Back from the customer visit, here is what they need. They build production lines for makers of power modules. They want us to supply an enclosed robot cell that stands in the line and presses contact pins into the modules. They expect to take 25 cells a year.

**The work**
- Pins are round, 1 mm thick and 20 mm long, weigh under a gram and arrive loose in bulk.
- A module is 90 x 155 x 3 mm and carries three substrates, 47 mm apart. Each has two rows of three sleeves, with the sleeves 17.5 mm apart and the rows 28 mm apart.
- Each pin needs 200 N, and the force of every single pin must be recorded.
- Two modules, 36 pins in all, must be done within a minute.

**The line**
- The neighbouring conveyors run at 950 mm, the SMEMA height, and their ends are 1,020 mm apart. Modules come in from the left.
- The hall is a clean, antistatic area with 230 V, 16 A and air at 6 bar. The customer allows 2 kW per cell.
- Depth is 2 m at most, with everything the operator uses. Cable trays hang at 2.6 m. The floor and their lifting gear take 850 kg.

**The people**
- The operator must be able to add pins while the cell runs.
- Nobody may reach moving parts. Opening the front must be impossible until the drives are dead.
- There is little free floor in the front aisle, so the front must open without sweeping it.
- Their 24-inch monitor has a VESA 100 mount. The keyboard must take a hand leaning on it with 100 N.

This is a premium machine. Their customers pay for traceable joints and steady running before they pay for a low price, but nobody will fund tooling that 25 cells a year can't repay.

---

**Thirty-six pins in a minute**

Every pin has to be picked lying down, stood up and pressed. The moves of one such round add up to about 5 s, and with the cameras I allow 8 s. One spindle would need 36 rounds, which is 144 s even at 4 s each. Three spindles need 12 rounds of about 7 s, or 84 s. Six need 6 rounds, or 48 s. So I take six spindles, 17.5 mm apart like the sleeves. Three press one row of sleeves, then the other three press the next.

Three pins at once push back with 600 N. An arm on a column would carry that at about 400 mm, which is 240 N m on a cantilever, and its bending would tilt the pins. A bridge held at both ends is far stiffer, so I choose a gantry.

From the last spare nozzle to the furthest sleeve is 460 mm in Y, so I give Y 540 mm. X travels 340 mm. All six spindles share 340 - 5 x 17.5 = 252 mm of it, and the sleeves span 167 mm. Z travels 50 mm. When raised, a carried pin's foot is 194 mm above the base plate, and finished pins end at 187 mm.

**The gantry**

The base is a 29 mm ground steel plate of about 200 kg on a frame welded from 60 x 60 x 4 tube. It rests on three pads, and shims at the other three are peeled to the gaps, so the screws don't twist it.

Two portals, milled from 6061 plate, stand 640 mm apart. Each beam is 130 x 90 mm. With 1 kN in the middle of 615 mm it bends 0.009 mm. Each portal has a round dowel hole in front and a slot at the rear. Over 705 mm, aluminium and steel part by 11.6e-6 x 705 x 10 K = 0.08 mm, which two round holes couldn't take.

The bridge is 64 x 60 mm aluminium with five pockets. Under 600 N in mid-span it bends about 0.05 mm. Driving it from one end would yaw it, so each portal has its own linear motor of 200 N. Bridge and head weigh about 24 kg, so 400 N gives about 17 m/s². The head, about 9 kg, gets 200 N and 22 m/s². Belts would be cheaper, but they stretch between motor and head.

Six pins pressed together would load each X rail's pair of blocks with 1,200 x 62 / 42 = 1.8 kN, and 600 N sideways. One block is rated for 9.1 kN static.

**A press in 17 millimetres**

Each spindle is a slice 17 mm wide, so its motors are 16 mm types. The press motor gives 16 mN m, times 5.3 and 0.9 in the gearhead. On a ball screw of 2 mm lead this makes a rated 215 N, and 320 N briefly, against the 200 N needed. The force runs from nozzle to chuck, through a thrust bearing rated at 1.2 kN and a 500 N ring load cell, into the slide. So each pin is measured in its own spindle. The slide is 7075, because the bearing bore leaves walls of only 2.5 mm.

A second motor turns the spindle through a toothed belt. It gives 0.08 N m and has only a slim spindle and some friction to move.

To stand the pins up I could tilt each spindle, but then 200 N would pass through six wrists. One shared flipper does it instead. Six pins lie in its grooves under vacuum, the bar turns 90 degrees, and the nozzles take them upright. That needs a few mN m, and the stepper gives 0.3 N m. The nozzles are hardened 420 stainless. Magnets hold them, so the cell changes them itself at a rack with four spares.

**Taking the modules off the belts**

The conveyor has three sections, so carriers can wait on both sides of the one in work. Each carrier holds two modules and runs on two antistatic belts. A loaded carrier drags with about 5 N, and a motor pulls with about 57 N (0.6 N m at 10.5 mm).

Belts can't bear the press force. A 63 mm air cylinder therefore lifts the carrier 4 mm clear of them, onto two centring pins. At 6 bar it gives 1,870 N, against 1,200 N for six pins plus about 80 N of weight. The carrier stops 1 mm under six lips, so the table's load cells feel only the pins and a steady weight.

**Pins in, hands out**

The feeder stands through the front wall, so its bin is filled from outside. A vibrating chute carries the pins under an 18 mm gate in a steel guard to the picking plate.

A hinged front door would sweep about half a metre of aisle and hit the bin. A single sliding pane would rise far above the roof. Five glass strips that stack behind each other open 709 mm within the cabinet. The weight to lift is 20 N when shut and 55 N with all strips up. Springs lift 38 N and brakes hold 24 N, so the shutter stays where it is left. A guard lock holds it until the drives are dead. Its 500 N pull 45 mm behind the front, where a 1.5 mm panel flange alone would see 500 x 45 / 75 = 300 MPa and bend. A 2 mm steel strap therefore ties the lock to the base plate. The strap's foot sees 500 x 9 / 55 = 82 MPa.

At a stop the servo drives brake, and 0.2 s later torque, contactors and air are cut. If braking fails, shock absorbers of 30 J take the head's 18 J (9 kg at 2 m/s) or the bridge's 12 J (24 kg at 1 m/s).

**Making 25 a year**

Panels are laser-cut, folded and powder-coated. Precision pieces are milled or turned. The hood and carriage covers are printed in PETG, because a mould wouldn't pay. Guides, motors, cameras, feeder drive and controls are bought, except the six boards that run the spindles.

Each Y carriage has a cable chain. A conduit 1,100 mm long joins roof and head, and the furthest corner takes 900 mm.

Frame and control gear come first, then the base plate with its portals, the conveyor, stations and feeder, the gantry, the panels and the console. Each head slice is built on the bench and held on the head by two screws. The hood lifts off a wired head.

**Check against the brief**

- 200 N per pin: met by reckoning, with 320 N for the short press in each round. The rated 215 N leave only 7%, which rests on the efficiency of gearhead and screw, so it is to be tested.
- Force of each pin recorded: one load cell per spindle; calibration to be tested.
- 36 pins in a minute: 48 s reckoned, plus about 2 s to change carriers; to be tested.
- Line: met for size, belts at 950 mm, and a conveyor 1,010 mm long in the gap of 1,020 mm. Modules must come in on our carriers of 272 x 207 mm, which the customer has yet to agree to.
- Depth: met, about 1,750 mm from keyboard to rear fans, and 1,820 mm with the console swung furthest out. As set, the monitor reaches about 670 mm right of centre, in front of the next machine; it can be swung.
- Height: met, 2,309 mm under trays at 2,600 mm.
- Mass: about 730 kg of the 850 kg by estimate; to be weighed.
- Supply: the 24 V and 36 V supplies give 840 W at most; the total with the servo drives is to be measured against 2 kW. Air: met, at 6 bar the lift has 1,870 N against 1,280 N.
- Antistatic area: belts are antistatic and panels earthed; to be tested. Clean area: not shown; I must ask for its class and measure the cell's dust.
- Refilling while running: met, the bin is outside, and the 18 mm gate is 140 mm from the head at its nearest. ISO 13857 asks for 120 mm.
- Front: met for the aisle. The lock's mount holds 500 N by reckoning; the lock's timing and its hold are to be tested. Not met at the lower door: a key opens it to the control gear at any time, so it needs a guard lock too.
- No reach to moving parts: not met yet, and to be tested. The side ports leave 34 mm over the conveyor rails and 78 mm between them, so they must be judged with the neighbours in place. An arm fits through, so the cell can't be released until each port has a tunnel long enough to keep an arm from the moving parts. It must run on over the neighbour's conveyor, and whether there is room for it is to be settled with the customer. The upper side panels are screwed on from inside the cell. On latches a key would open them from outside, and each would need a safety switch.
- Monitor: met, VESA 100. Keyboard: met by reckoning, 100 N on its front edge make 100 x 175 / 150 = 117 MPa in its 3 mm shelf, and its S235 steel bears 235 MPa. A hand on the corner is to be tested.
- Price: not costed.

Some weak spots stay open. Three pins at once move a pin's end by an estimated 0.14 mm, and six would move it 0.28 mm, which is why I press in threes. Trial joints must show whether 0.14 mm harms them. At 300 mm/s the small screw turns at 9,000 rpm and its motor at 47,700 of 50,000 rpm; both need an endurance test. The model still lacks the port tunnels and the lower door's guard lock. The hole spacing of the bought Y rails and magnet tracks must be confirmed with the order. There are also many kinds of screw.

design.py (build123d, millimetres) builds the pieces and their assembly, and ends with product, the parts list, where each made piece names the folder of its shop programs. Its other words: bodies: what moves as one, the first standing still; joins: how the copies of a body hold; joints: a tree, each at 0 in the pose drawn; stops: copies that meet at the end of a range; couples: gears, screws, belts and cables; followers: pushed along until they touch; cables: drawn only; order: each copy with the way it comes from, and how far; show: about six seconds of the product at work; carries: the load of its use; yearly: how many are made in a year; spec: the ratings, loads, sizes and flows of such a product; drives: what moves each axis; tools: tool points with their payload. Part 1 of 6:

FILE: design.py
"""Pin attaching cell: an enclosed inline gantry with six press spindles, a conveyor, a flipper and a bulk feeder."""

import functools
import itertools
import math
from contextlib import contextmanager

from build123d import *


UP, DOWN, LEFT, RIGHT, FORE, AFT = (0, 0, 1), (0, 0, -1), (-1, 0, 0), (1, 0, 0), (0, -1, 0), (0, 1, 0)
CUT = Mode.SUBTRACT


def pm(size, about=0):
    return (about - size, about + size)


def row(count, pitch, about=0):
    return tuple(about + (k - (count - 1) / 2) * pitch for k in range(count))


def at(xs, ys, zs):
    """Every point of a grid; each of the three is a size or several."""
    return list(itertools.product(*(v if isinstance(v, (tuple, list)) else (v,) for v in (xs, ys, zs))))


def polar(radius, degrees, z=0):
    return (radius * math.cos(math.radians(degrees)), radius * math.sin(math.radians(degrees)), z)


# ---------------------------------------------------------------- sizes

# Metric threads and socket screws
PITCH = {2: 0.4, 2.5: 0.45, 3: 0.5, 4: 0.7, 5: 0.8, 6: 1, 8: 1.25, 10: 1.5, 12: 1.75, 24: 3}
TAP_DRILL = {2: 1.6, 2.5: 2.05, 3: 2.5, 4: 3.3, 5: 4.2, 6: 5, 8: 6.8, 10: 8.5, 12: 10.2, 24: 21}
CLEARANCE = {2: 2.4, 3: 3.4, 4: 4.5, 5: 5.5, 6: 6.6, 8: 9, 10: 11, 12: 13.5}
COUNTERBORE = {3: 6.5, 4: 8, 5: 10, 6: 11}
CAP_HEAD = {2: 3.8, 3: 5.5, 4: 7, 5: 8.5, 6: 10, 8: 13, 10: 16, 12: 18}
HEX_KEY = {2: 1.5, 2.5: 2, 3: 2.5, 4: 3, 5: 4, 6: 5, 8: 6, 10: 8, 12: 10}
LEAD_IN = 0.3
DOWEL_ROOM = (4, 0.02)  # along and across a slot for an ISO 2338 m6 dowel
DOWEL_DEPTH = 18  # in the feet of portals and conveyor stands
CLINCH_HOLE, RIVET_HOLE = 5.4, 9  # for self-clinching nuts M4 in sheet and rivet nuts M6 in tube

# Cabinet
HALF_W, HALF_D, TOP = 450, 600, 2048
COVER, COVER_T, COVER_R, COVER_FOOT = 155, 2, 6, 45
FACET_FOOT, FACET_TOP = 18, 95
END_RETURN, SIDE_RETURN, COVER_TAB = 55, 48, 92
END_HALF, SIDE_HALF = HALF_W - COVER, HALF_D - COVER
PANEL_GAP = 0.5  # at each end of a panel: the coats take 0.3 of it, and the flange springs over the rest
END_PANEL, SIDE_PANEL = END_HALF - PANEL_GAP, SIDE_HALF - PANEL_GAP
WALL_X, WALL_Y, PANEL_T, HEAVY_T = 443, 592, 1.5, 2
SIDE_FLANGE, END_FLANGE, SIDE_LINE, END_LINE = 27, 20, 17, 13  # flange depths, and their screws' depths
SIDE_LOWER, SIDE_WAIST, WINDOW, UPPER = (132, 794), (796, 1024), (1026, 1779), (1781, TOP)
END_LOWER, END_WAIST = (138, 764), (767, 1026)
SIDE_SCREWS = {"lower": (200, 430, 660), "waist": (830, 990), "window": (1080, 1400, 1720), "upper": (1830, 2000)}
END_SCREWS = {"lower": (215, 380, 715), "waist": (820, 970), "window": (1080, 1400, 1720), "upper": (1830, 2000)}
COVER_TABS = (320, 580, 1250, 1900)
GLASS_T, SIDE_VIEW, SIDE_VIEW_Z, REAR_VIEW, REAR_VIEW_Z = 5, 412, (1085, 1695), 268, (1085, 1623)
HOLDER_D, HOLDER_H, GLASS_HOLE, WINDOW_EAR = 14, 7, 6, 18  # bright holders back up the glazing tape
SIDE_HOLDERS, REAR_HOLDERS = at(428, 1748, 0), at(pm(REAR_VIEW - WINDOW_EAR / 2), (REAR_VIEW_Z[0] + WINDOW_EAR / 2, REAR_VIEW_Z[1] - WINDOW_EAR / 2), 0)
SIDE_GLASS_Z, REAR_GLASS_Z = WINDOW[0] + 3, REAR_VIEW_Z[0] - 12
PORT_Y, PORT_TOP, INSERT_TOP = (-76, 164), 995, 917
DOOR_X, DOOR_TOP, DOOR_GAP, DOOR_LATCH_Z, DOOR_LATCH_IN = (-248, 198), 677, 2, 410, 42
LATCH_DEPTH, CAM_T, CAM_W, CAM_REACH = 24, 3, 18, 66
PANEL_STUD_Z, DOOR_STUD_Z, DOOR_LINE, COVER_STUD_X, ROOF_STUD, PLATE_STUD = 260, 260, 9, -58, (325, 400, 0), (120, 250, 0)  # earth studs
DOOR_FLANGE, DOOR_SOLE, JAMB_W, JAMB_IN, JAMB_LIP = 21.5, 17, 30, 13, 20.5  # the door shuts on two jambs and stands on their lips
PEG_HOLE, TOP_PEG_HOLE, DOOR_PEG_LINE, TOP_PEGS = 7, 5.5, 10, pm(380)  # pegs locate the feet of the door and the upper side panels
WAIST_PEGS = pm(190)  # they hold the waist panel on both sides of its port
PANEL_HOLE, SMALL_HOLE, CONDUIT_HOLE = 22.5, 16.2, 32.5  # IEC 60947-5-1 holes of 22 and 16, and M32
MAIN_SWITCH, SOCKET_X, SOCKET_Z, ELBOW, KEY_SWITCH = (241, 636), 251, (557, 521, 485), (249, 430), (248, 876)
FEEDER_GAP = 93
FAN_SIZE, FAN_BODY, FAN_SCREWS = 190, 124, 78
DOOR_SPACER_L, DOOR_SPACER_X = 110, pm(90)
ROOF_X, ROOF_Y, LID_X, LID_Y, LID_H = 415, 570, 300, 450, 22
LID_SCREWS = at(pm(270), pm(420), 0)
HOSE_D, HOSE_Y, HOSE_DROP, HOSE_SCREWS = 28, 470, 130, at(pm(25), 495, 0)
DUCT_W, DUCT_D, DUCT_Z = 40, 30, (700, 1850)  # behind the rear right post

# Front shutter
STRIP_PITCH, STRIP_LAP, STRIP_T, FIRST_SEAM = 151, 10, 4, 1179
TRACKS, TRACK_W, TRACK_DEPTH = row(5, 9, 45), 4.5, 10  # depths behind the front
HOOK_X, HOOK_SIZE = pm(243), (30, 4, 4)  # in the laps, at both ends of each seam
GUIDE_X, GUIDE_DEPTH, GUIDE_Z = 260, 96, (1027, 1950)
SILL_TOP, SILL_DEPTH, SILL_SCREWS = 1049, 32, (130, 230)
BAR_HALF, BAR_LEDGE, BAR_H, BAR_GRIP = 258, 7, 23, 14
BALANCE_Y, BALANCE_W, BALANCE_DEPTH, BALANCE_Z, BALANCE_SCREWS, SHOE_X, SHOE_T = 80, 20, 16, (1030, 1900), (1120, 1450, 1750), 246, 4
LOCK_X, LOCK_SIZE, LOCK_SCREW_Z, LOCK_PITCH, ACTUATOR_T = 190, (90, 28, 26), 8, 70, 8
STRAP_HALF, STRAP_FOOT, STRAP_X, STRAP_LINE = 41, 18, 25, 10  # the strap ties the lock down to the base plate
STRAP_SCREWS = at(pm(STRAP_X, LOCK_X), SILL_DEPTH + LOCK_SIZE[1] + STRAP_LINE - WALL_Y, 0)
SHUTTER_LIFT = UPPER[0] - SILL_TOP - BAR_H
HEADER_Z, HEADER_SCREWS = (1698, 1800), at(pm(283), (1715, 1785), 0)

# Welded frame
TUBE, TUBE_WALL, TUBE_R, POST_X, POST_Y = 60, 4, 8, 370, 477
FRAME_FOOT, POST_END_T, FOOT_PLATE_T, PAD_T, SHIM_T = 135, 12, 15, 12, 3
FOOT_Y, FOOT_D, FOOT_H, FOOT_THREAD = 385, 105, 26, 24
DECK_Z, PLATE_T = 795, 29
LOW_RAIL_Z, HIGH_RAIL_Z = FRAME_FOOT + TUBE / 2, DECK_Z - PLATE_T - SHIM_T - PAD_T - TUBE / 2
POST_TOP = TOP - HEAVY_T - POST_END_T
INNER_X, INNER_Y = POST_X - TUBE / 2, POST_Y - TUBE / 2
PADS = at(pm(290), pm(POST_Y), 0) + at(pm(POST_X), -190, 0)
FLOOR_Y, FLOOR_LIP, FLOOR_SCREWS = 570, 46, (-320, 0, 320)
CLIP_X, CLIP_Z = 12, (1535, 1613)  # holes for cable clips, on the posts' inner faces
MAINS_IN, AIR_IN = (200, 380), (-200, 380)
DECK_HOLES = {"rear right": (200, 215), "rear left": (-200, 215), "right": (215, -215), "left": (-215, -215), "lift": (-100, 30), "stopper": (165, 10), "front": (248, -535)}

# Control gear
BOARD_Y, BOARD_HALF, BOARD_LIP, BOARD_SCREWS = 120, 336, 30, (-220, 0, 220)
BOARD_H = DECK_Z - PLATE_T - FRAME_FOOT
SERVO_X, SERVO_Y, SERVO_SIZE = row(3, 70, -200), 480, (55, 170, 140)
DIN_ROWS, DIN_HALF, DIN_SCREWS = ((130, 480), (-130, 230), (160, 230)), 140, (-120, 0, 120)
DIN_GEAR = {  # name: row, place along it, size
    "Supply 36 V": (0, -75, (110, 125, 125)), "Supply 24 V": (0, 20, (60, 125, 120)), "Mains filter": (0, 85, (50, 110, 70)), "Shunt regulator": (0, 126, (25, 100, 80)),
    "I/O block": (1, -55, (150, 100, 70)), "Safety controller": (1, 55, (45, 100, 115)), "Stepper drive": (1, 105, (25, 100, 80)),
    "Circuit breaker": (2, 110, (36, 85, 70)), "Fuse block": (2, -40, (45, 90, 100)), "Terminal block": (2, -102, (70, 60, 45))}
CONTACTOR_X, CONTACTOR_SIZE, EARTH_STUD, LUG_T = (12, 60), (45, 80, 90), (40, 140, 0), 1.5
PC_AT, PC_SIZE, PC_SCREWS = (-110, -250), (260, 200, 90), at(pm(140), pm(70), 0)
PUMP_AT, PUMP_SIZE, PUMP_SCREWS = (200, -250), (90, 170, 110), at(pm(55), pm(60), 0)
AIR_AT, AIR_SCREWS, VALVES_AT, VALVES_SCREWS = (200, 355), at(pm(80), 0, 0), (-150, 320), at(pm(55), 0, 0)

# Y axis: x is measured outward from a portal's middle
PORTAL_X, PORTAL_W, PORTAL_Y, PORTAL_H, PORTAL_EDGE = 320, 130, (-440, 316), 286, 6
PORTAL_GAP, PORTAL_CLEAR, PORTAL_GUSSET = (-302, 172), 196, 28
LEGS = ((PORTAL_Y[0] + PORTAL_GAP[0]) / 2, (PORTAL_Y[1] + PORTAL_GAP[1]) / 2)
LEG_BOLTS = [point for y in LEGS for point in at(pm(36), pm(45, y), 0)]
LEG_DOWELS = at(0, (LEGS[0] - 45, LEGS[1] + 45), 0)
LEG_WINDOW, LEG_WINDOW_Z, LEG_BORE = 26, (34, 84), 25
Y_TRAVEL, Y_MIDDLE, Y_NOW = 540, -46, -100  # of the carriages
Y_RAIL_X, Y_RAIL_L, Y_RAIL_PAD, Y_RAIL_HOLES = -42, 710, 4, row(12, 60)
Y_GUIDE, Y_BLOCKS = (15, 15, 34, 61, 28, 4.3), pm(42)  # size 15: rail width and height, block width, length, top, underside
Y_BLOCK_HOLES = at(pm(13), pm(13), 0)
TRACK_X, TRACK_RIM, TRACK_IRON, TRACK_H, POLE_PITCH = 9, 8, 5, 9, 16
Y_MAGNETS, Y_TRACK_L, Y_TRACK_HOLES = 58, 704, at(pm(33), row(5, 160), 0)
Y_COIL, COIL_HOLES = (64, 146, 22), at(pm(15), pm(40), 0)  # 85 cm2 over the magnets: 2.4 N/cm2 rated, 5.7 at peak
SCALE_X, SCALE_W, SCALE_T, READER_Y, READER_HOLES = 54, 8, 0.6, -30, at(0, pm(12), 0)
BUFFER_D, BUFFER_PITCH, BUFFER_L, BUFFER_STROKE, OVERTRAVEL, STRIKER_H = 20, 1.5, 70, 8, 0.5, 3
Y_BUFFER_X, Y_STOP_SIZE, Y_STOP_Z, Y_STOP_HOLES = -5, (40, 14), (-34, 56), at(pm(11), 0, -12)  # on the portal's end faces
CARRIAGE_Z = DECK_Z + PORTAL_H + Y_RAIL_PAD + Y_GUIDE[4]
CARRIAGE_SIZE, BRIDGE_BACK = (122, 150, 15), 35
BRIDGE_BOLTS, BRIDGE_DOWEL, CAP_SCREWS = at((-14, 42), pm(20), 0), at(9, 0, 0), at((-34, 14), 0, 0)
CAP_W, CAP_L, CAP_Z, CAP_WALL, CAP_TOP_Y, CAP_EDGE, CAP_SIDE_Z = 130, 158, (-3, 84), 3, (-58, 73), 9, 55
TRAY_Y, TRAY_Z, TRAY_W, TRAY_SCREWS = (-365, 160), 205, 28, at(0, (-240, -60, 120), 228)
CHAIN_X, CHAIN_D, CHAIN_FIXED_Y, CHAIN_STRAIGHT = (PORTAL_W + TRAY_W) / 2, 18, -20, 320  # its two straight runs together reach both shock absorbers
CHAIN_END_W, CHAIN_END_H, CHAIN_END_Y, CHAIN_TAB_T, CHAIN_END_SCREWS = 21, 22, (-27, -7, 7), 4, at(pm(4.5), 0, 0)  # y of its mouth, and of both ends of its tab
DRIVER_X, DRIVER_HALF, DRIVER_SCREWS = (42, 90), 8, at((47, 56), 0, 0)  # under the carriage

# X axis: z is measured from the bridge's underside
X_TRAVEL, X_NOW = 340, 155
BRIDGE_HALF, BRIDGE_W, BRIDGE_H = 375, 64, 60
BRIDGE_POCKETS, BRIDGE_POCKET = row(5, 100), (92, (8, 45), 44)
X_RAIL_Z, X_RAIL_L, X_RAIL_HOLES, RIB_H = (9, 51), 508, row(12, 40), 3
X_GUIDE, X_BLOCKS, X_BLOCK_HOLES = (15, 10, 32, 59, 16, 4), pm(44), at(pm(12.5), pm(12.5), 0)  # miniature size 15, long: C0 9.1 kN against 2 kN under six pins
X_MAGNETS, X_TRACK_L, X_TRACK_HOLES, X_SCALE_Z = 44, 544, at(pm(26), row(7, 80), 0), 53
X_COIL = (50, 192, 22)  # 84 cm2 over the magnets
STOP_SIZE, STOP_HOLES, STOP_BACK, X_BUFFER_Z = (32, 54, 38), at(0, pm(19), 0), 4, 30  # on the bridge's front, inside the carriage covers

# Head: x from its middle, y from the bridge's middle, z from the bridge's underside
HEAD_HALF, HEAD_Y, HEAD_Z = 73.5, (-60, -48), (-101, 140)
HEAD_DECK_Z, HEAD_DECK_SCREWS, X_READER_Y = (92, 102), at((-60, -20, 20, 60), 0, 97), 40.5
HEAD_DECK_HALF, HEEL_T, HEEL_H = 70, 12, 20  # a heel under the deck's front edge leans on the head plate against the pull of the magnets
SPINDLE_PITCH, SPINDLE_Y, TIP_Z = 17.5, -102, -123
SPINDLE_X = row(6, SPINDLE_PITCH, -20.5)
CAMERA_X, CAMERA_W, CAMERA_Z, CAMERA_SCREWS = 52.5, 40, (-30, 154), (-20, 131)
SHROUD_Y, SHROUD_Z, SHROUD_SCREWS = -140, (-65, 65), (-45, 52)
HOOD_ROWS = ((74, 130, -56, 165), (130, 128, -56, 163), (185, 118, -54, 157), (225, 104, -45, 148), (247, 90, -27, 138), (256, 76, -5, 126))  # z, half width, front, rear
HOOD_WALL, HOOD_FULLNESS, HOOD_TAPER = 3, 4.5, 0.07
RIDGE_HALF, RIDGE_Y, RIDGE_TOP, RIDGE_FRONT, RIDGE_REAR = 67, (-61, 188), 259, 42, 58
HOOD_POSTS = at(pm(90), (55, 112), 0)
HOOD_SCOOPS, SCOOP_D = at(pm(117), 137, 112), 12  # finger scoops up the rear corners
HOOD_SLOT, HOOD_SLOT_Z, HOOD_GATE = pm(72), (180, 198), (22, 138)  # the ways for leads and conduit are open to the rim, so the hood lifts off a wired head
DECK_REAR, ANCHOR_T, ANCHOR_HALF, ANCHOR_KNEE, ANCHOR_SLOPE, ANCHOR_PORT, ANCHOR_SCREWS = 179, 3, 28, 198.5, 66, 37, pm(14)
HUB_Y, HUB_SIZE, HUB_SCREWS = 163, (84, 24, 28), at(pm(50), 0, 0)
VENT_Y, VENT_HALF, VENT_SCREWS, HOOD_FAN_SCREWS = (28, 118), 63, at(pm(56), (35, 111), 0), at(pm(25), pm(25, 73), 0)
CARD_X, CARD_Y, CARD_SIZE, CARD_GRIP = row(6, 20, -4), 90, (100, 80, 1.6), 2.5
CARD_PLAY = 0.5  # over the boards' upper edges, so the racks seat on their posts only
CARD_SOCKETS = {"turning motor": 28, "press motor": 8, "load cell": -10, "valve": -26}  # up the front edge
CARD_REAR_SOCKETS, CARD_PEG_X = {"power": -12, "bus in": 6, "bus out": 18}, 45.7
RACK_SIZE, RACK_POSTS = (152, 106, 8), at(pm(69), 0, 0)
MANIFOLD_Y, MANIFOLD_SCREWS = -2, at(pm(56), 0, 0)

# One slice of the head: y from the spindle, z from the nozzle's tip when it is up
SLICE_HALF, Z_TRAVEL, SCREW_Y, SCREW_LEAD, TURN_Y = 8.5, 50, 18, 2, -24
SPINE_Y, SPINE_Z, SPINE_SCREWS, SPINE_DOWELS = (36, 42), (22, 262), (29, 254), (63, 195)
Z_GUIDE, Z_RAIL_Z, Z_RAIL_L, Z_RAIL_HOLES = (7, 4.8, 17, 22.5, 8, 1.5), 108, 140, row(9, 15)  # size 7; every second hole takes a screw
Z_BLOCKS, Z_BLOCK_HOLES, Z_STOP = (104, 160), at(pm(6), pm(4), 0), 35
SLIDE_WEB, LOWER_ARM, UPPER_ARM, ARM_FRONTS = (10, 28), (60, 84), (182, 190), (-8, -33)
MOTOR_BLOCK_Z, MOTOR_BLOCK_FRONT, COUPLING_ROOM, MOTOR_BLOCK_SCREWS = (208, 248), 9, (219, 243), (213, 225, 237)
THRUST_D, THRUST_W, THRUST_CAP_T, THRUST_CAP_SCREWS = 11, 8, 1.5, at(pm(5), 31, 0)
BALL_SCREW_Z, Z_COUPLING_Z = (128, 232), (224.5, 241.5)
SPINDLE_D, SPINDLE_BORE, SPINDLE_Z, SPINDLE_BEARING, CELL_H = 5, 2.5, (50, 198), (5, 6.9, 11, 5), 6
PRESS_BEARING_D, PRESS_BEARING_H, LEAD_SLOT = 12, 4, 3  # thrust ball bearing F5-12M: C0 1.2 kN against 320 N at peak
CELL_Z = LOWER_ARM[0] + PRESS_BEARING_H
CHUCK_D, CHUCK_Z, SHANK_D, SHANK_L, MAGNET_H, SLIP = 10, 22, 6, 12, 2, 0.02
PIN_SIZE, PIN_GRIP, PIN_SOCKET, SUCTION_D, NOZZLE_VEE = (1, 20), 4, 1.05, 0.6, 0.8  # the contact pins that it sets
PULLEY_Z, PULLEY_TOP, PULLEY_TEETH, PULLEY_D, BELT_Z = 170, 181, 16, 9.7, (176.7, 179.7)
MINI_D, MINI_NOSE, MINI_PITCH, TURN_MOTOR_L, TURN_CAP_L, Z_MOTOR_L = 16, 10, 1, 90, 20, 72

# Conveyor: x from a section's middle, y from the centre line, z from the base plate
LINE_Y, SECTION_X, SECTION_HALF, LANE_HALF = 44, row(3, 338), 167, 104
RAIL_T, RAIL_Z, RAIL_H, LEDGE_W = 12, 125, 41, 9
AXLE_X, AXLE_Z, AXLE_D, ROLLER_D, EDGE_BELT, LINE_BEARING = 154, 144, 8, 20, (7, 1), (8, 10.6, 16, 5)
BELT_TOP = AXLE_Z + ROLLER_D / 2 + EDGE_BELT[1]  # SMEMA transport height, 950 above the floor
STAND_T, STAND_GAP, STAND_BAR, STAND_NEAR, STAND_FAR = 15, 62, 30, 54, 125
STANDS = ((-STAND_NEAR, STAND_FAR), pm(STAND_FAR), (-STAND_FAR, STAND_NEAR))
STAND_BOLTS, STAND_DOWELS, INSERT_SCREWS, SENSOR_SCREWS = at(0, pm(40), 0), at(0, pm(20), 0), at(0, pm(76), (17, 58)), at(0, pm(8, 80), 95)
LIP_X, LIP_SIZE, LIP_SCREWS = row(3, 122), (76, 20, 2), pm(20)
GEAR_MOTOR_SCREWS, GEAR_MOTOR_T = at(-42, 0, pm(10)), 22
CARRIER_SIZE, NEST_X, MODULE_SIZE, NEST_DEPTH, PIN_X, PIN_D = (272, 207, 6), pm(66), (90, 155, 3), 2, pm(122), 8
LIFT, LIFT_BOLTS, YOKE_Z, TABLE_Z, TABLE_SIZE = 12, at(pm(70), pm(35), 0), 102, 135, (260, 170, 12)
LIFT_BODY, LIFT_PORT_Z, THROTTLE_D, THROTTLE_L = (120, 90), (30, 70), 14, 20  # a one-way throttle in each port sets the lift's speed
LIFT_SWITCH_SIZE, LIFT_SWITCH_Y, LIFT_SWITCH_Z = (5, 6, 22), (4, 14), pm(LIFT / 2, 50)  # a switch for each end of the stroke
LIFTED_Z = TABLE_Z + TABLE_SIZE[2] + LIFT  # the middle carrier stops 1 under the hold downs, so the table's load cells feel only the pins
SUBSTRATE_Y, SUBSTRATE_T, SLEEVE_Y, SLEEVES_IN_ROW = row(3, 47), 1, pm(14), 3
TABLE_CELLS, LIFT_POSTS, YOKE_HALF = at(pm(84), pm(62), 0), at(pm(80), pm(58), 0), (100, 80)  # every sleeve lies between the four cells
STOPPER_X, STOPPER_Y, STOPPER_STROKE = 140.5, 80, 10
SENSOR_T, SIGHT_W = 11, 18  # the middle carrier sensor looks up through a notch in the table

# Stations between feeder and conveyor: z from the base plate
POST_D, STATION_Z, STATION_T = 20, 85, 10
STATION_POSTS = [(-165, -162, 0), (-100, -95, 0), (83, -125, 0), (202, -160, 0)]  # clear of the stations, so their screws go in from above
CUP_AT, CUP_D, CUP_H = (-149, -113), 58, 65
UP_CAMERA_AT, TARGET_AT, GAUGE_AT, STATION_H, STATION_SCREWS = (-3, -107), (44, -104), (103, -99), 62, at(0, pm(10), 0)
GAUGE_H, GAUGE_BUTTON_X, GAUGE_SLOT = 76, -20, (-10, 10)  # button and probe lie within every nozzle's reach, 11 and 3 above the end of its stroke
FLIP_Y, FLIP_Z, FLIP_HOUSING_X, FLIP_HALF, FLIP_ROOM_X, FLIP_BEARING = -156, 150, (62, 128), 21, 92, (10, 12.9, 19, 5)
FLIP_FLAT, FLIP_BAR, FLIP_VEE, FLIP_BAR_SCREWS, FLIP_FEET = 3, (112, 12, 8), 0.5, at(pm(52), 0, 0), at((75, 115), 0, 0)
FLIP_COVER_X, FLIP_COVER_H, FLIP_COVER_SCREWS, FLIP_COVER_HOLE = (97, 250), 28, at(112, pm(13), 0), (145, 9, 0)
NEMA_17 = at(0, pm(15.5), pm(15.5))
CHANGER_AT, CHANGER_SIZE, CHANGER_Z, CHANGER_POSTS = (-122, -275), (48, 190, 24), 155, at(-14, pm(70), 0)
KEYHOLES, KEYHOLE_X, KEYHOLE_T, KEYHOLE_SCREWS = row(11, 16), (3, 12), 2.5, at(-14, (-86, 0, 86), 0)

# Feeder: z from the base plate
FEEDER_HALF, FEEDER_Y, FEEDER_BAR, FEEDER_DECK_T, FEEDER_FRONT_T = 83, (-779, -180), (10, 50), 6, 8
FEEDER_TOP, FEEDER_BAR_X = FEEDER_BAR[1] + FEEDER_DECK_T, FEEDER_HALF - FEEDER_BAR[0] / 2
FEEDER_BOLTS, FEEDER_DECK_SCREW, FEEDER_FRONT_SCREWS = (-550, -425), -725, (12, 38)
SHAKER_Y, SHAKER_SCREWS, PICK_Z = -293, at(pm(55), pm(80), 0), 161
ROD_X, ROD_Z, ROD_D, ROD_BLOCK_Y, ROD_BLOCK_SCREWS = pm(52), 21, 12, (-742, -572), at(pm(30), 0, 0)  # z from the feeder's deck
HOPPER_Y, HOPPER_SLIDE, HOPPER_SLIDE_Z, VIBRATOR_SCREWS = -670, (140, 90), (6, 39), at(pm(40), pm(25), 0)
CHUTE_HALF, CHUTE_Y, CHUTE_Z, CHUTE_H, CHUTE_SCREWS = 72, (-850, -395), 178, 30, at(0, pm(50), 0)
BIN_Y, BIN_Z, BIN_KNOBS, BIN_KNOB_Z = (-867, -630), (210, 263), (-812, -648), 194
LID_STOP = (6, 3)  # keeps the shaken lid from creeping into the cell
PLUG_T, PLUG_PLAY, PLUG_SCREWS = 18, 0.2, at(pm(45), 10, 0)  # shuts the chute's corners and the slot under the bin
CONTROLLER_AT, LEVEL_AT, CONTROLLER_SCREWS = (57, -766), (-65, -601), at((-18, 6), 0, 0)
LEVEL_EYE, LEVEL_WINDOW_D = at(4, 0, 0), 5  # the level sensor looks up at the pins through a window in the chute's floor
GUARD_Y, GUARD_HALF, GUARD_FOOT, GUARD_PLAY, GUARD_GATE = -562, 105, 22, 4, 18  # shuts the opening round the chute; the pins pass under its gate
LEVEL_LEAD, CONTROLLER_LEAD, GROMMET_D = (LEVEL_AT[0] - 7, 112), (CONTROLLER_AT[0] + 18, 105), 11  # x and z where the two leads pass the guard

# Console: x and y from the pole, swung with the console; z from the floor; for what the column bears, all from the column's foot
POLE_AT, POLE_D, POLE_WALL, POLE_Z, CONSOLE_SWING = (345, -662), 45, 2.5, (24, 2180), -45
TOWER_SPIGOT, TOWER_SET = (39.5, 25), 12
POLE_BORE, BRACKET_T, COLLAR_D, COLLAR_H, COLLAR_Z, COLLAR_TURN, COLLAR_SCREW_R = 45.2, 20, 70, 42, 1019, (-170, -110), 29
ARM_Z, ARM_H, ARM_END_Y = COLLAR_Z + 2 * COLLAR_H, 30, 24
COLUMN_X, COLUMN_Y, COLUMN_Z, COLUMN_SIZE = 240, -17, 1075, (100, 360, 80)
CONSOLE_T, COLUMN_BACK_SCREWS, ARM_SCREWS = 3, (80, 280), pm(8, ARM_Z + ARM_H / 2 - COLUMN_Z)
KEYPAD_SIZE, KEYPAD_Z, STOP_Z, BUTTONS = (92, 188, 1.5), 42, 198, at(pm(15), (155, 125, 95), 0)
MONITOR_SIZE, MONITOR_Z, VESA = (530, 315, 43), 423, at(pm(50), pm(50), 0)  # VESA 100
MONITOR_PLATE_T, MONITOR_PLATE_SCREWS = 5, at(pm(30), (290, 330), 0)
SHELF_X, SHELF_Z, SHELF_DEPTH, SHELF_SLOPE, SHELF_SCREWS = (-175, 195), (19, 58), 180, 14, at(pm(30), 34, 0)
KEYBOARD_SIZE, KEYBOARD_AT, KEYBOARD_SCREWS = (355, 135, 13), (20, -108), at(pm(120), 0, 0)
HOLDER_TURN, TOWER_BASE, TOWER_LENS, TOWER_CAP = -30, 11, 36, 10


# ---------------------------------------------------------------- features


def block(xs, ys, zs, r=0, along=Axis.Z, mode=Mode.ADD):
    """A box between three pairs of sizes; r rounds the four edges that run along one axis."""
    box = Solid.make_box(*(abs(b - a) for a, b in (xs, ys, zs)), Plane((min(xs), min(ys), min(zs))))
    add(box.fillet(r, box.edges().filter_by(along)) if r else box, mode=mode)


def slab(size, r=0):
    """A box that stands centred on z = 0."""
    block(pm(size[0] / 2), pm(size[1] / 2), (0, size[2]), r)


def toward(point, way):
    return Plane(point, z_dir=way).location


def rounds(d, points, way, length, mode=Mode.ADD):
    with Locations(*[toward(point, way) for point in points]):
        Cylinder(d / 2, length, align=(Align.CENTER, Align.CENTER, Align.MIN), mode=mode)


def disc(d, zs, mode=Mode.ADD):
    rounds(d, at(0, 0, min(zs)), UP, abs(zs[1] - zs[0]), mode)


def drill(d, points, way, depth):
    rounds(d, points, way, depth, CUT)


def tap(m, points, way, depth):
    """A blind thread, drilled three pitches deeper. A thread that goes through is drill(m, ...)."""
    drill(TAP_DRILL[m], points, way, depth + 3 * PITCH[m])
    drill(m, points, way, depth)


def clear(m, points, way, depth, sink=0):
    """A clearance hole, with a counterbore of that depth."""
    drill(CLEARANCE[m], points, way, depth)
    if sink:
        drill(COUNTERBORE[m], points, way, sink)


def countersink(d, points, way, hole):
    with Locations(*[toward(point, way) for point in points]):
        Cone(d / 2, hole / 2, (d - hole) / 2, align=(Align.CENTER, Align.CENTER, Align.MIN), mode=CUT)


def seat(d, points, way, depth):
    """A fitting bore with its lead-in."""
    drill(d, points, way, depth)
    countersink(d + 2 * LEAD_IN, points, way, d)


def dowel_slot(d, point, way, depth, along):
    """A slot with its lead-in, in line with a pair of dowels: the second dowel sets only the direction."""
    face, (length, width) = Plane(point, x_dir=along, z_dir=way), (d + room for room in DOWEL_ROOM)
    with BuildSketch(face) as flanks:
        SlotOverall(length, width)
    extrude(flanks.sketch, depth, mode=CUT)
    with BuildSketch(face) as mouth:
        SlotOverall(length + 2 * LEAD_IN, width + 2 * LEAD_IN)
    extrude(mouth.sketch, LEAD_IN, taper=45, mode=CUT)


def moved(points, x=0, y=0, z=0):
    return [(p[0] + x, p[1] + y, p[2] + z) for p in points]


def prism(plane, corners, depth, mode=Mode.ADD):
    """Extrudes an outline along its plane's normal; a corner (u, v, r) is rounded."""
    with BuildSketch(plane) as outline:
        Polygon(*[c[:2] for c in corners], align=None)
        for u, v, r in (c for c in corners if len(c) > 2):
            fillet(outline.vertices().sort_by_distance((u, v, 0))[0], r)
    extrude(outline.sketch, depth, dir=plane.z_dir, mode=mode)


def level(z):
    return Plane.XY.offset(z)


def across(x):
    """The plane of y and z at x."""
    return Plane.YZ.offset(x)


def quarters(corners):
    """A whole outline from the corners of its first quarter, listed from the x axis on."""
    half = corners + [(-c[0], *c[1:]) for c in corners[::-1]]
    return half + [(-c[0], -c[1], *c[2:]) for c in half]


def turned(profile):
    """Revolves a closed profile of (diameter, z) about z."""
    with BuildSketch(Plane.XZ) as section:
        Polygon(*[(d / 2, z) for d, z in profile], align=None)
    revolve(section.sketch, Axis.Z)


def hexagon(flats, zs, mode=Mode.ADD):
    with BuildSketch(level(zs[0])) as outline:
        RegularPolygon(flats / 2, 6, major_radius=False)
    extrude(outline.sketch, zs[1] - zs[0], mode=mode)


def flange(start, end, depth, t, angle=90, up=False):
    """Folds a flange on a sheet that lies from z = -t to 0, with an inner radius of t. Start to end is the line where the bend begins, with the sheet on its left.
    Depth is measured on the outside, from where the faces would meet."""
    a, b = Vector(*start), Vector(*end)
    along, turn = (b - a).normalized(), math.radians(angle)
    leg = depth - 2 * t * math.tan(turn / 2)
    point = lambda r, f, on=0: (r * math.sin(f * turn) + on * math.cos(turn), (lambda v: -t - v if up else v)(r * math.cos(f * turn) - 2 * t - on * math.sin(turn)))
    with BuildSketch(Plane(a, x_dir=along.cross(Vector(UP)), z_dir=-along)) as section:
        with BuildLine():
            ThreePointArc(point(2 * t, 0), point(2 * t, 0.5), point(2 * t, 1))
            Polyline(point(2 * t, 1), point(2 * t, 1, leg), point(t, 1, leg), point(t, 1))
            ThreePointArc(point(t, 1), point(t, 0.5), point(t, 0))
            Line(point(t, 0), point(2 * t, 0))
        make_face()
    extrude(section.sketch, (b - a).length, dir=along)


def pan(xs, ys, t, left=0, right=0, bottom=0, top=0, up=False):
    """A rectangular sheet of these outside sizes, with flanges of these depths and a relief where two meet."""
    x0, x1, y0, y1 = xs[0] + 2 * t * bool(left), xs[1] - 2 * t * bool(right), ys[0] + 2 * t * bool(bottom), ys[1] - 2 * t * bool(top)
    block((x0, x1), (y0, y1), (-t, 0))
    for x, y, both in ((x0, y0, left and bottom), (x1, y0, right and bottom), (x1, y1, right and top), (x0, y1, left and top)):
        if both:
            block(pm(t / 2, x), pm(t / 2, y), (-t, 0), mode=CUT)
    u0, u1, v0, v1 = x0 + t / 2 * bool(left), x1 - t / 2 * bool(right), y0 + t / 2 * bool(bottom), y1 - t / 2 * bool(top)
    for start, end, depth in (((u0, y0), (u1, y0), bottom), ((x1, v0), (x1, v1), right), ((u1, y1), (u0, y1), top), ((x0, v1), (x0, v0), left)):
        if depth:
            flange(start, end, depth, t, up=up)


def mirrored(part):
    with BuildPart() as other:
        add(part)
        mirror(about=Plane.YZ, mode=Mode.REPLACE)
    return other.part


def span(sizes):
    return sizes[1] - sizes[0]


def middle(sizes):
    return (sizes[0] + sizes[1]) / 2


# ---------------------------------------------------------------- frame


def frame_tube(length):
    block(pm(TUBE / 2), pm(TUBE / 2), (0, length), TUBE_R)
    block(pm(TUBE / 2 - TUBE_WALL), pm(TUBE / 2 - TUBE_WALL), (0, length), TUBE_R - TUBE_WALL, mode=CUT)


def make_post():
    with BuildPart() as post:
        frame_tube(POST_TOP - FRAME_FOOT)
        drill(RIVET_HOLE, at(0, -TUBE / 2, [z - FRAME_FOOT for z in COVER_TABS]), AFT, TUBE_WALL)
        drill(6.5, at(CLIP_X, -TUBE / 2, [z - FRAME_FOOT for z in CLIP_Z]), AFT, TUBE_WALL)
    return post.part


def make_lower_side_rail():
    with BuildPart() as rail:
        frame_tube(2 * INNER_Y)
        drill(25, at(0, -TUBE / 2, pm(FOOT_Y, INNER_Y)), AFT, TUBE_WALL)
        drill(RIVET_HOLE, at(TUBE / 2, 0, [INNER_Y + y for y in FLOOR_SCREWS]), LEFT, TUBE_WALL)
    return rail.part


def make_upper_side_rail():
    with BuildPart() as rail:
        frame_tube(2 * INNER_Y)
        drill(5.5, at(0, -TUBE / 2, INNER_Y), AFT, TUBE_WALL)  # a vent for welding
    return rail.part


DOOR_SPACERS = [centre + x for centre in pm(END_HALF / 2) for x in DOOR_SPACER_X]
REAR_DOOR_OUT = POST_Y + TUBE / 2 + DOOR_SPACER_L + PANEL_T - WALL_Y


def make_cross_rail():
    with BuildPart() as rail:
        frame_tube(2 * INNER_X)
        drill(RIVET_HOLE, at(TUBE / 2, 0, [INNER_X + x for x in DOOR_SPACERS]), LEFT, TUBE_WALL)
    return rail.part


def tapped_square(side, t, m):
    with BuildPart() as plate:
        slab((side, side, t), TUBE_R)
        disc(m, (0, t), CUT)
    return plate.part


def make_post_end():
    return tapped_square(TUBE - 2, POST_END_T, 12)


def make_foot_plate():
    return tapped_square(TUBE - 8, FOOT_PLATE_T, FOOT_THREAD)


def make_frame_pad():
    return tapped_square(TUBE - 20, PAD_T, 12)


FLOOR_NUTS = at(BOARD_SCREWS, BOARD_Y - BOARD_LIP / 2 - 3, 0) + moved(PC_SCREWS, *PC_AT) + moved(PUMP_SCREWS, *PUMP_AT)


def make_floor():
    t, half, inside = HEAVY_T, INNER_X - 2 * HEAVY_T, INNER_Y - 6
    with BuildPart() as floor:
        prism(level(-t), quarters([(half, inside), (END_HALF - 4, inside), (END_HALF - 4, FLOOR_Y, 4)]), t)
        for s in pm(1):
            flange((s * half, -s * inside), (s * half, s * inside), FLOOR_LIP, t, up=True)
            clear(6, at(s * INNER_X, FLOOR_SCREWS, TUBE / 2), (-s, 0, 0), t)
        drill(CLINCH_HOLE, FLOOR_NUTS, DOWN, t)
        drill(PANEL_HOLE, [(*MAINS_IN, 0)], DOWN, t)
        drill(SMALL_HOLE, [(*AIR_IN, 0)], DOWN, t)
    return floor.part


GEAR_NUTS = at(SERVO_X, pm(SERVO_SIZE[1] / 2 + 8, SERVO_Y), 0) + [(x + dx, y, 0) for x, y in DIN_ROWS for dx in DIN_SCREWS] + [EARTH_STUD]
AIR_NUTS = moved(AIR_SCREWS, *AIR_AT) + moved(VALVES_SCREWS, *VALVES_AT)


def make_mounting_plate():
    with BuildPart() as plate:
        pan(pm(BOARD_HALF), (0, BOARD_H), HEAVY_T, BOARD_LIP, BOARD_LIP, BOARD_LIP, BOARD_LIP)
        drill(CLINCH_HOLE, GEAR_NUTS + AIR_NUTS, DOWN, HEAVY_T)
        clear(4, at(BOARD_SCREWS, 0, -BOARD_LIP / 2 - 3), AFT, HEAVY_T)
        clear(6, at(BOARD_SCREWS, BOARD_H, -BOARD_LIP / 2 - 3), FORE, HEAVY_T)
        for x in pm(150):
            block(pm(90, x), (50, 120), (-HEAVY_T, 0), 15, mode=CUT)  # cable ways
    return plate.part


STAND_HOLES, STAND_PINS = ([p for x0, xs in zip(SECTION_X, STANDS) for x in xs for p in moved(points, x0 + x, LINE_Y)] for points in (STAND_BOLTS, STAND_DOWELS))
POST_HOLES = STATION_POSTS + moved(CHANGER_POSTS, *CHANGER_AT)


def on_portals(points):
    return [(s * (PORTAL_X + x), y, z) for s in pm(1) for x, y, z in points]


def make_base_plate():
    half, notch, end = POST_X + TUBE / 2, INNER_X - 4, END_HALF - 5
    rear = [(half, INNER_Y - 4, 6), (notch, INNER_Y - 4, 6), (notch, 540, 6), (end, 540, 6), (end, 566, 6)]
    right = [(FEEDER_GAP - 3, -586, 6), (FEEDER_GAP - 3, -566, 6)] + [(x, -y, r) for x, y, r in rear[::-1]] + rear
    with BuildPart() as plate:
        prism(level(-PLATE_T), right + [(-x, y, r) for x, y, r in right[::-1]], PLATE_T)
        clear(12, PADS, DOWN, PLATE_T)
        clear(10, on_portals(LEG_BOLTS), DOWN, PLATE_T)
        clear(6, POST_HOLES, DOWN, PLATE_T)
        drill(8, on_portals(LEG_DOWELS) + STAND_PINS, DOWN, PLATE_T)
        drill(LEG_BORE, on_portals(at(0, LEGS, 0)) + [(x, y, 0) for x, y in DECK_HOLES.values()], DOWN, PLATE_T)
        tap(6, STAND_HOLES + moved(LIFT_BOLTS, 0, LINE_Y), DOWN, 14)
        tap(5, at(pm(FEEDER_BAR_X), FEEDER_BOLTS, 0) + STRAP_SCREWS, DOWN, 16)
        tap(4, [PLATE_STUD], DOWN, 9)
        tap(6, at(BOARD_SCREWS, BOARD_Y - BOARD_LIP / 2 - 3, -PLATE_T), UP, 12)
    return plate.part


# ---------------------------------------------------------------- covers, panels and roof


def cover_body(inset):
    """The faceted corner, so far under its outer face. The origin is the foot of the corner that the facet takes off."""
    height, lean = TOP - COVER_FOOT, (FACET_TOP - FACET_FOOT) / (TOP - COVER_FOOT)
    facet = Plane((-FACET_FOOT, 0, 0), z_dir=(1, -1, lean)).offset(-inset)
    with BuildPart() as body:
        block((inset - COVER, -inset), (inset, COVER - inset), (-10, height + 10))
        split(bisect_by=facet, keep=Keep.BOTTOM)
        fillet([e for e in body.edges() if e.length > height], COVER_R + COVER_T - inset)
        block((-COVER - 1, 1), (-1, COVER + 1), (0, height), mode=Mode.INTERSECT)
    return body.part


COVER_SIDE_NUTS = moved(at(WALL_X - SIDE_LINE - HALF_W, COVER - COVER_T, sum(SIDE_SCREWS.values(), ())), z=-COVER_FOOT)
COVER_END_NUTS = moved(at(COVER_T - COVER, HALF_D - WALL_Y + END_LINE, sum(END_SCREWS.values(), ())), z=-COVER_FOOT)


@functools.cache
def make_corner_cover_right():
    rise = lambda heights: [z - COVER_FOOT for z in heights]
    with BuildPart() as cover:
        add(cover_body(0))
        add(cover_body(COVER_T), mode=CUT)
        block((-COVER - 1, -COVER / 2), (END_RETURN, COVER - COVER_T), (0, TOP), mode=CUT)
        block((-COVER - 1, -SIDE_RETURN), (COVER - 20, COVER + 1), (0, TOP), mode=CUT)
        for z in rise(COVER_TABS):
            block((-COVER_TAB, -SIDE_RETURN), (COVER - COVER_T, COVER), pm(20, z))
        clear(6, at(POST_X - HALF_W, COVER, rise(COVER_TABS)), FORE, COVER_T)
        drill(CLINCH_HOLE, COVER_SIDE_NUTS, AFT, COVER_T)
        drill(CLINCH_HOLE, COVER_END_NUTS, LEFT, COVER_T)
        drill(4, at(COVER_STUD_X, COVER, COVER_TABS[1] - COVER_FOOT), FORE, COVER_T)
    return cover.part


def make_corner_cover_left():
    return mirrored(make_corner_cover_right())


def make_corner_cap():
    with BuildPart() as cap:
        prism(level(-HEAVY_T / 2), [(-COVER, 0, 8), (-FACET_TOP, 0, 8), (0, FACET_TOP, 8), (0, COVER, 8), (-112, COVER, 8), (-112, END_RETURN, 8), (-COVER, END_RETURN, 8)], HEAVY_T)
        clear(12, at(POST_X - HALF_W, HALF_D - POST_Y, HEAVY_T / 2), DOWN, HEAVY_T)
    return cap.part


def wall_panel(xs, zs, depth, heights, line, sides=(-1, 1)):
    """A folded panel as seen from outside: y is the height over its lower edge. Its upright flanges take the hidden screws."""
    pan(xs, (0, span(zs)), PANEL_T, depth, depth, depth, depth)
    for s in sides:
        clear(4, at(xs[s > 0], [z - zs[0] for z in heights], -line), (-s, 0, 0), PANEL_T)


def make_lower_side_panel():
    with BuildPart() as panel:
        wall_panel(pm(SIDE_PANEL), SIDE_LOWER, SIDE_FLANGE, SIDE_SCREWS["lower"], SIDE_LINE)
        drill(4, at(SIDE_PANEL, PANEL_STUD_Z - SIDE_LOWER[0], -SIDE_LINE), LEFT, PANEL_T)
        drill(4, at(WAIST_PEGS, span(SIDE_LOWER), -SIDE_LINE), FORE, PANEL_T)
    return panel.part


@functools.cache
def make_waist_panel_right():
    with BuildPart() as panel:
        wall_panel(pm(SIDE_PANEL), SIDE_WAIST, SIDE_FLANGE, SIDE_SCREWS["waist"], SIDE_LINE)
        block(PORT_Y, (-1, PORT_TOP - SIDE_WAIST[0]), (-SIDE_FLANGE, 0), mode=CUT)
        clear(4, at(WAIST_PEGS, 0, -SIDE_LINE), AFT, PANEL_T)
    return panel.part


def make_waist_panel_left():
    return mirrored(make_waist_panel_right())


def make_port_insert():
    with BuildPart() as insert:
        block(pm(span(PORT_Y) / 2 - 1), (SIDE_WAIST[0] - DECK_Z, INSERT_TOP - DECK_Z), (-PANEL_T, 0), 2)
        clear(4, [(y, z, 0) for _, y, z in INSERT_SCREWS], DOWN, PANEL_T)
    return insert.part


def spacer(length, d=8, bore=5):
    with BuildPart() as tube:
        disc(d, (0, length))
        disc(bore, (0, length), CUT)
    return tube.part


PORT_SPACER_L = WALL_X - PANEL_T - SECTION_X[2] - STAND_NEAR - STAND_T / 2

def make_port_spacer():
    return spacer(PORT_SPACER_L)


def make_window_frame():
    with BuildPart() as frame:
        wall_panel(pm(SIDE_PANEL), WINDOW, SIDE_FLANGE - GLASS_T, SIDE_SCREWS["window"], SIDE_LINE - GLASS_T)
        block(pm(SIDE_VIEW), [z - WINDOW[0] for z in SIDE_VIEW_Z], (-PANEL_T, 0), 10, mode=CUT)
        drill(4, at(TOP_PEGS, span(WINDOW), GLASS_T - SIDE_LINE), FORE, PANEL_T)
        drill(4, moved(SIDE_HOLDERS, y=-WINDOW[0]), DOWN, PANEL_T)
    return frame.part


def make_upper_side_panel():
    with BuildPart() as panel:
        wall_panel(pm(SIDE_PANEL), UPPER, SIDE_FLANGE, SIDE_SCREWS["upper"], SIDE_LINE)
        drill(TOP_PEG_HOLE, at(TOP_PEGS, 0, -SIDE_LINE), AFT, PANEL_T)
    return panel.part


def make_upper_end_panel():
    with BuildPart() as panel:
        wall_panel(pm(END_PANEL), UPPER, END_FLANGE, END_SCREWS["upper"], END_LINE)
    return panel.part


def make_lower_front_panel():
    t, foot = PANEL_T, END_LOWER[0]
    lintel = DOOR_TOP - foot
    with BuildPart() as panel:
        pan(pm(END_PANEL), (0, span(END_LOWER)), t, END_FLANGE, END_FLANGE, 0, END_FLANGE)
        block((DOOR_X[0] - 2 * t, DOOR_X[1] + 2 * t), (0, lintel), (-t, 0), mode=CUT)
        flange((DOOR_X[0] - 2 * t, 2 * t), (DOOR_X[0] - 2 * t, lintel - 2 * t), DOOR_FLANGE, t)
        flange((DOOR_X[1] + 2 * t, lintel - 2 * t), (DOOR_X[1] + 2 * t, 2 * t), DOOR_FLANGE, t)
        for s in pm(1):
            clear(4, at(s * END_PANEL, [z - foot for z in END_SCREWS["lower"]], -END_LINE), (-s, 0, 0), t)
        drill(PANEL_HOLE, moved([(*MAIN_SWITCH, 0)] + at(SOCKET_X, SOCKET_Z, 0), y=-foot), DOWN, t)
        drill(CONDUIT_HOLE, [(ELBOW[0], ELBOW[1] - foot, 0)], DOWN, t)
        drill(4, at(END_PANEL, PANEL_STUD_Z - foot, -END_LINE), LEFT, t)
    return panel.part


DOOR_HALF, DOOR_LATCHES, DOOR_PEGS = span(DOOR_X) / 2 - DOOR_GAP, pm(span(DOOR_X) / 2 - DOOR_LATCH_IN), pm(span(DOOR_X) / 2 - JAMB_IN)


def make_door():
    with BuildPart() as door:
        pan(pm(DOOR_HALF), (0, DOOR_TOP - DOOR_GAP - END_LOWER[0]), PANEL_T, DOOR_FLANGE, DOOR_FLANGE, DOOR_SOLE, DOOR_FLANGE)
        drill(PEG_HOLE, at(DOOR_PEGS, 0, -DOOR_PEG_LINE), AFT, PANEL_T)
        drill(4, at(DOOR_HALF, DOOR_STUD_Z - END_LOWER[0], -DOOR_LINE), LEFT, PANEL_T)
        drill(PANEL_HOLE, at(DOOR_LATCHES, DOOR_LATCH_Z - END_LOWER[0], 0), DOWN, PANEL_T)
    return door.part


def make_door_jamb():
    t = HEAVY_T
    with BuildPart() as jamb:
        pan(pm(JAMB_W / 2), (-t, DOOR_TOP - END_LOWER[0]), t, bottom=JAMB_LIP, up=True)
        drill(4, at(0, 0, DOOR_FLANGE - DOOR_PEG_LINE), FORE, t)
    return jamb.part


def front_waist():
    wall_panel((FEEDER_GAP, END_PANEL), END_WAIST, END_FLANGE, END_SCREWS["waist"], END_LINE, sides=(1,))
    clear(4, at(SILL_SCREWS, span(END_WAIST), -END_LINE), FORE, PANEL_T)


def make_front_waist_right():
    with BuildPart() as panel:
        front_waist()
        drill(SMALL_HOLE, [(KEY_SWITCH[0], KEY_SWITCH[1] - END_WAIST[0], 0)], DOWN, PANEL_T)
    return panel.part


def make_front_waist_left():
    with BuildPart() as panel:
        front_waist()
        mirror(about=Plane.YZ, mode=Mode.REPLACE)
    return panel.part


REAR_FRAME, REAR_FRAME_SCREWS = (END_WAIST[0], WINDOW[1]), END_SCREWS["waist"] + END_SCREWS["window"][1:]


def make_rear_frame():
    with BuildPart() as frame:
        wall_panel(pm(END_PANEL), REAR_FRAME, END_FLANGE, REAR_FRAME_SCREWS, END_LINE)
        block(pm(REAR_VIEW), [z - REAR_FRAME[0] for z in REAR_VIEW_Z], (-PANEL_T, 0), mode=CUT)
        for x, y, _ in moved(REAR_HOLDERS, y=-REAR_FRAME[0]):  # an ear in each corner
            block(pm(WINDOW_EAR / 2 + 3, x), pm(WINDOW_EAR / 2 + 3, y), (-PANEL_T, 0), 3)
        drill(4, moved(REAR_HOLDERS, y=-REAR_FRAME[0]), DOWN, PANEL_T)
    return frame.part


def make_rear_door():
    centre = span(END_LOWER) / 2
    with BuildPart() as door:
        pan(pm(END_HALF / 2 - PANEL_GAP), (0, span(END_LOWER)), PANEL_T, *[END_FLANGE + REAR_DOOR_OUT] * 4)
        drill(4, at(END_HALF / 2 - PANEL_GAP, DOOR_STUD_Z - END_LOWER[0], -END_FLANGE - END_LINE), LEFT, PANEL_T)
        clear(6, at(DOOR_SPACER_X, (LOW_RAIL_Z - END_LOWER[0], HIGH_RAIL_Z - END_LOWER[0]), 0), DOWN, PANEL_T)
        block(pm(FAN_BODY / 2 + 0.5), pm(FAN_BODY / 2 + 0.5, centre), (-PANEL_T, 0), 3, mode=CUT)
        clear(4, at(pm(FAN_SCREWS), pm(FAN_SCREWS, centre), 0), DOWN, PANEL_T)
    return door.part


def make_roof():
    t = HEAVY_T
    x, y, side, end = ROOF_X - 2 * t, ROOF_Y - 2 * t, SIDE_HALF - 2, END_HALF - 2
    with BuildPart() as roof:
        prism(level(-t), quarters([(x, side), (POST_X + TUBE / 2, side), (POST_X + TUBE / 2, POST_Y + TUBE / 2, 6), (end, POST_Y + TUBE / 2), (end, y)]), t)
        for s in pm(1):
            flange((s * x, -s * side), (s * x, s * side), END_FLANGE, t)
            flange((s * end, s * y), (-s * end, s * y), END_FLANGE, t)
        block(pm(LID_X - 55), pm(LID_Y - 55), (-t, 0), 20, mode=CUT)  # service hatch
        clear(12, at(pm(POST_X), pm(POST_Y), 0), DOWN, t)
        drill(CLINCH_HOLE, LID_SCREWS, DOWN, t)
        clear(4, HOSE_SCREWS, DOWN, t)
        drill(4, [ROOF_STUD], DOWN, t)
    return roof.part


def make_roof_lid():
    with BuildPart() as lid:
        pan(pm(LID_X), pm(LID_Y), PANEL_T, *[LID_H - 0.5] * 4)
        clear(4, LID_SCREWS, DOWN, PANEL_T)
    return lid.part


def make_lid_spacer():
    return spacer(LID_H - PANEL_T)


def make_hose_bracket():
    with BuildPart() as bracket:
        pan(pm(40), (0, 40), HEAVY_T, bottom=HOSE_DROP + 35)
        drill(CLINCH_HOLE, moved(HOSE_SCREWS, y=-HOSE_Y), DOWN, HEAVY_T)
        drill(CONDUIT_HOLE, at(0, 0, -HOSE_DROP), AFT, HEAVY_T)
    return bracket.part


# ---------------------------------------------------------------- shutter: x across, y behind the front, z up

STRIP_FEET = (SILL_TOP + BAR_LEDGE, *(FIRST_SEAM - STRIP_LAP + k * STRIP_PITCH for k in range(4)))
STRIP_HALF = GUIDE_X + TRACK_DEPTH - 0.5


@functools.cache
def make_shutter_guide_right():
    width, height = END_HALF - GUIDE_X, span(GUIDE_Z)
    with BuildPart() as guide:
        prism(across(0), [(0, 0), (GUIDE_DEPTH, 0), (GUIDE_DEPTH, height), (END_FLANGE + 1, height), (END_FLANGE + 1, WINDOW[1] - GUIDE_Z[0] - 8, 8), (0, WINDOW[1] - GUIDE_Z[0] - 8)], width)
        for k, (y, foot) in enumerate(zip(TRACKS, STRIP_FEET)):
            end = foot - GUIDE_Z[0] - (TRACK_W / 2 - math.sqrt(TRACK_W**2 - STRIP_T**2) / 2 if k else 6)  # the upper strips stand on the round ends of their grooves
            block((0, TRACK_DEPTH), pm(TRACK_W / 2, y), (end + TRACK_W / 2, height), mode=CUT)
            drill(TRACK_W, at(0, y, end + TRACK_W / 2), RIGHT, TRACK_DEPTH)
        block((0, BALANCE_DEPTH), pm(BALANCE_W / 2 + 0.2, BALANCE_Y), (0, height), mode=CUT)
        tap(4, at(BALANCE_DEPTH, BALANCE_Y, [z - GUIDE_Z[0] for z in BALANCE_SCREWS]), RIGHT, 13)
        clear(4, at(0, END_LINE, [z - GUIDE_Z[0] for z in END_SCREWS["window"]]), RIGHT, width, sink=15)
        tap(4, [(x - GUIDE_X, GUIDE_DEPTH, z - GUIDE_Z[0]) for x, z, _ in HEADER_SCREWS if x > 0], FORE, 13)
    return guide.part


def make_shutter_guide_left():
    return mirrored(make_shutter_guide_right())


LOCK_Y = SILL_DEPTH + LOCK_SIZE[1] / 2
ACTUATOR_SCREWS, SHOE_SCREWS = at(pm(LOCK_PITCH / 2, LOCK_X), LOCK_Y + 1, 0), at(pm(SHOE_X), BALANCE_Y, 0)


def make_shutter_bar():
    front, back = TRACKS[0] - STRIP_T / 2 - 0.2, BALANCE_Y + BALANCE_W / 2 - 1
    with BuildPart() as bar:
        prism(across(-BAR_HALF), [(-BAR_GRIP, 8, 2), (-BAR_GRIP + 5, 8, 2), (-BAR_GRIP + 5, BAR_H - 7, 3), (front - 6, BAR_H - 7, 3), (front - 6, 0), (back, 0), (back, BAR_LEDGE),
                                  (front, BAR_LEDGE), (front, BAR_H), (-BAR_GRIP, BAR_H, 5)], 2 * BAR_HALF)
        drill(4, ACTUATOR_SCREWS + SHOE_SCREWS, UP, BAR_LEDGE)
    return bar.part


def make_strip_hook():
    """One on the back of a strip's top edge lies over one on the front of the next strip's foot, so no strip rises before the bar."""
    with BuildPart() as hook:
        slab(HOOK_SIZE)
    return hook.part


SHUTTER_SWITCH_SCREWS = at(pm(LOCK_PITCH / 2, LOCK_X), SILL_DEPTH, LOCK_SCREW_Z)


def make_sill():
    height = SILL_TOP - END_WAIST[1]
    with BuildPart() as sill:
        block(pm(GUIDE_X - 0.5), (0, SILL_DEPTH), (0, height))
        tap(4, at([s * x for s in pm(1) for x in SILL_SCREWS], END_LINE, 0), UP, 11)
        tap(4, SHUTTER_SWITCH_SCREWS, FORE, 11)
    return sill.part


def make_lock_strap():
    """As seen from the front: y is the height over the base plate. It keeps the lock's pull off the sheet under the sill."""
    t, line = HEAVY_T, END_WAIST[1] + LOCK_SCREW_Z - DECK_Z
    with BuildPart() as strap:
        pan(pm(STRAP_HALF), (0, line + 5), t, bottom=STRAP_FOOT)
        clear(4, at(pm(LOCK_PITCH / 2), line, 0), DOWN, t)
        clear(5, at(pm(STRAP_X), 0, -STRAP_LINE), AFT, t)
    return strap.part


def make_shutter_header():
    with BuildPart() as header:
        block(pm(END_HALF - 3), (0, span(HEADER_Z)), (-PANEL_T, 0), 3)
        clear(4, moved(HEADER_SCREWS, y=-HEADER_Z[0]), DOWN, PANEL_T)
    return header.part


# ---------------------------------------------------------------- console


def make_pole():
    with BuildPart() as pole:
        add(spacer(span(POLE_Z), POLE_D, POLE_D - 2 * POLE_WALL))
        drill(2.5, at(0, POLE_D / 2, span(POLE_Z) - TOWER_SET), FORE, 2 * POLE_WALL)  # for the tower's set screw
    return pole.part


POLE_POST = (POST_X - POLE_AT[0], -POST_Y - POLE_AT[1])
POLE_SPACER_L = FRAME_FOOT - POST_END_T - POLE_Z[0] - BRACKET_T


def make_pole_bracket():
    x, y = POLE_POST
    with BuildPart() as bracket:
        prism(level(0), [(-33, -33, 28), (33, -33, 28), (33, 32, 40), (x + 30, 72, 40), (x + 30, y + 28, 8), (x - 30, y + 28, 8), (x - 30, 95, 40), (-33, 45, 40)], BRACKET_T)
        seat(POLE_BORE, at(0, 0, BRACKET_T), DOWN, BRACKET_T)
        clear(12, at(x, y, BRACKET_T), DOWN, BRACKET_T)
        drill(8, at(0, -33, BRACKET_T / 2), AFT, 14)
    return bracket.part


def make_pole_spacer():
    return spacer(POLE_SPACER_L, 30, 14)


def make_pole_collar():
    with BuildPart() as collar:
        turned([(POLE_BORE, 0), (COLLAR_D - 3, 0), (COLLAR_D, 1.5), (COLLAR_D, COLLAR_H - 1.5), (COLLAR_D - 3, COLLAR_H), (POLE_BORE + 1, COLLAR_H), (POLE_BORE, COLLAR_H - 0.5)])
        drill(8, at(COLLAR_D / 2, 0, COLLAR_H / 2), LEFT, 16)
        tap(4, at(0, pm(COLLAR_SCREW_R), COLLAR_H), DOWN, 11)
    return collar.part
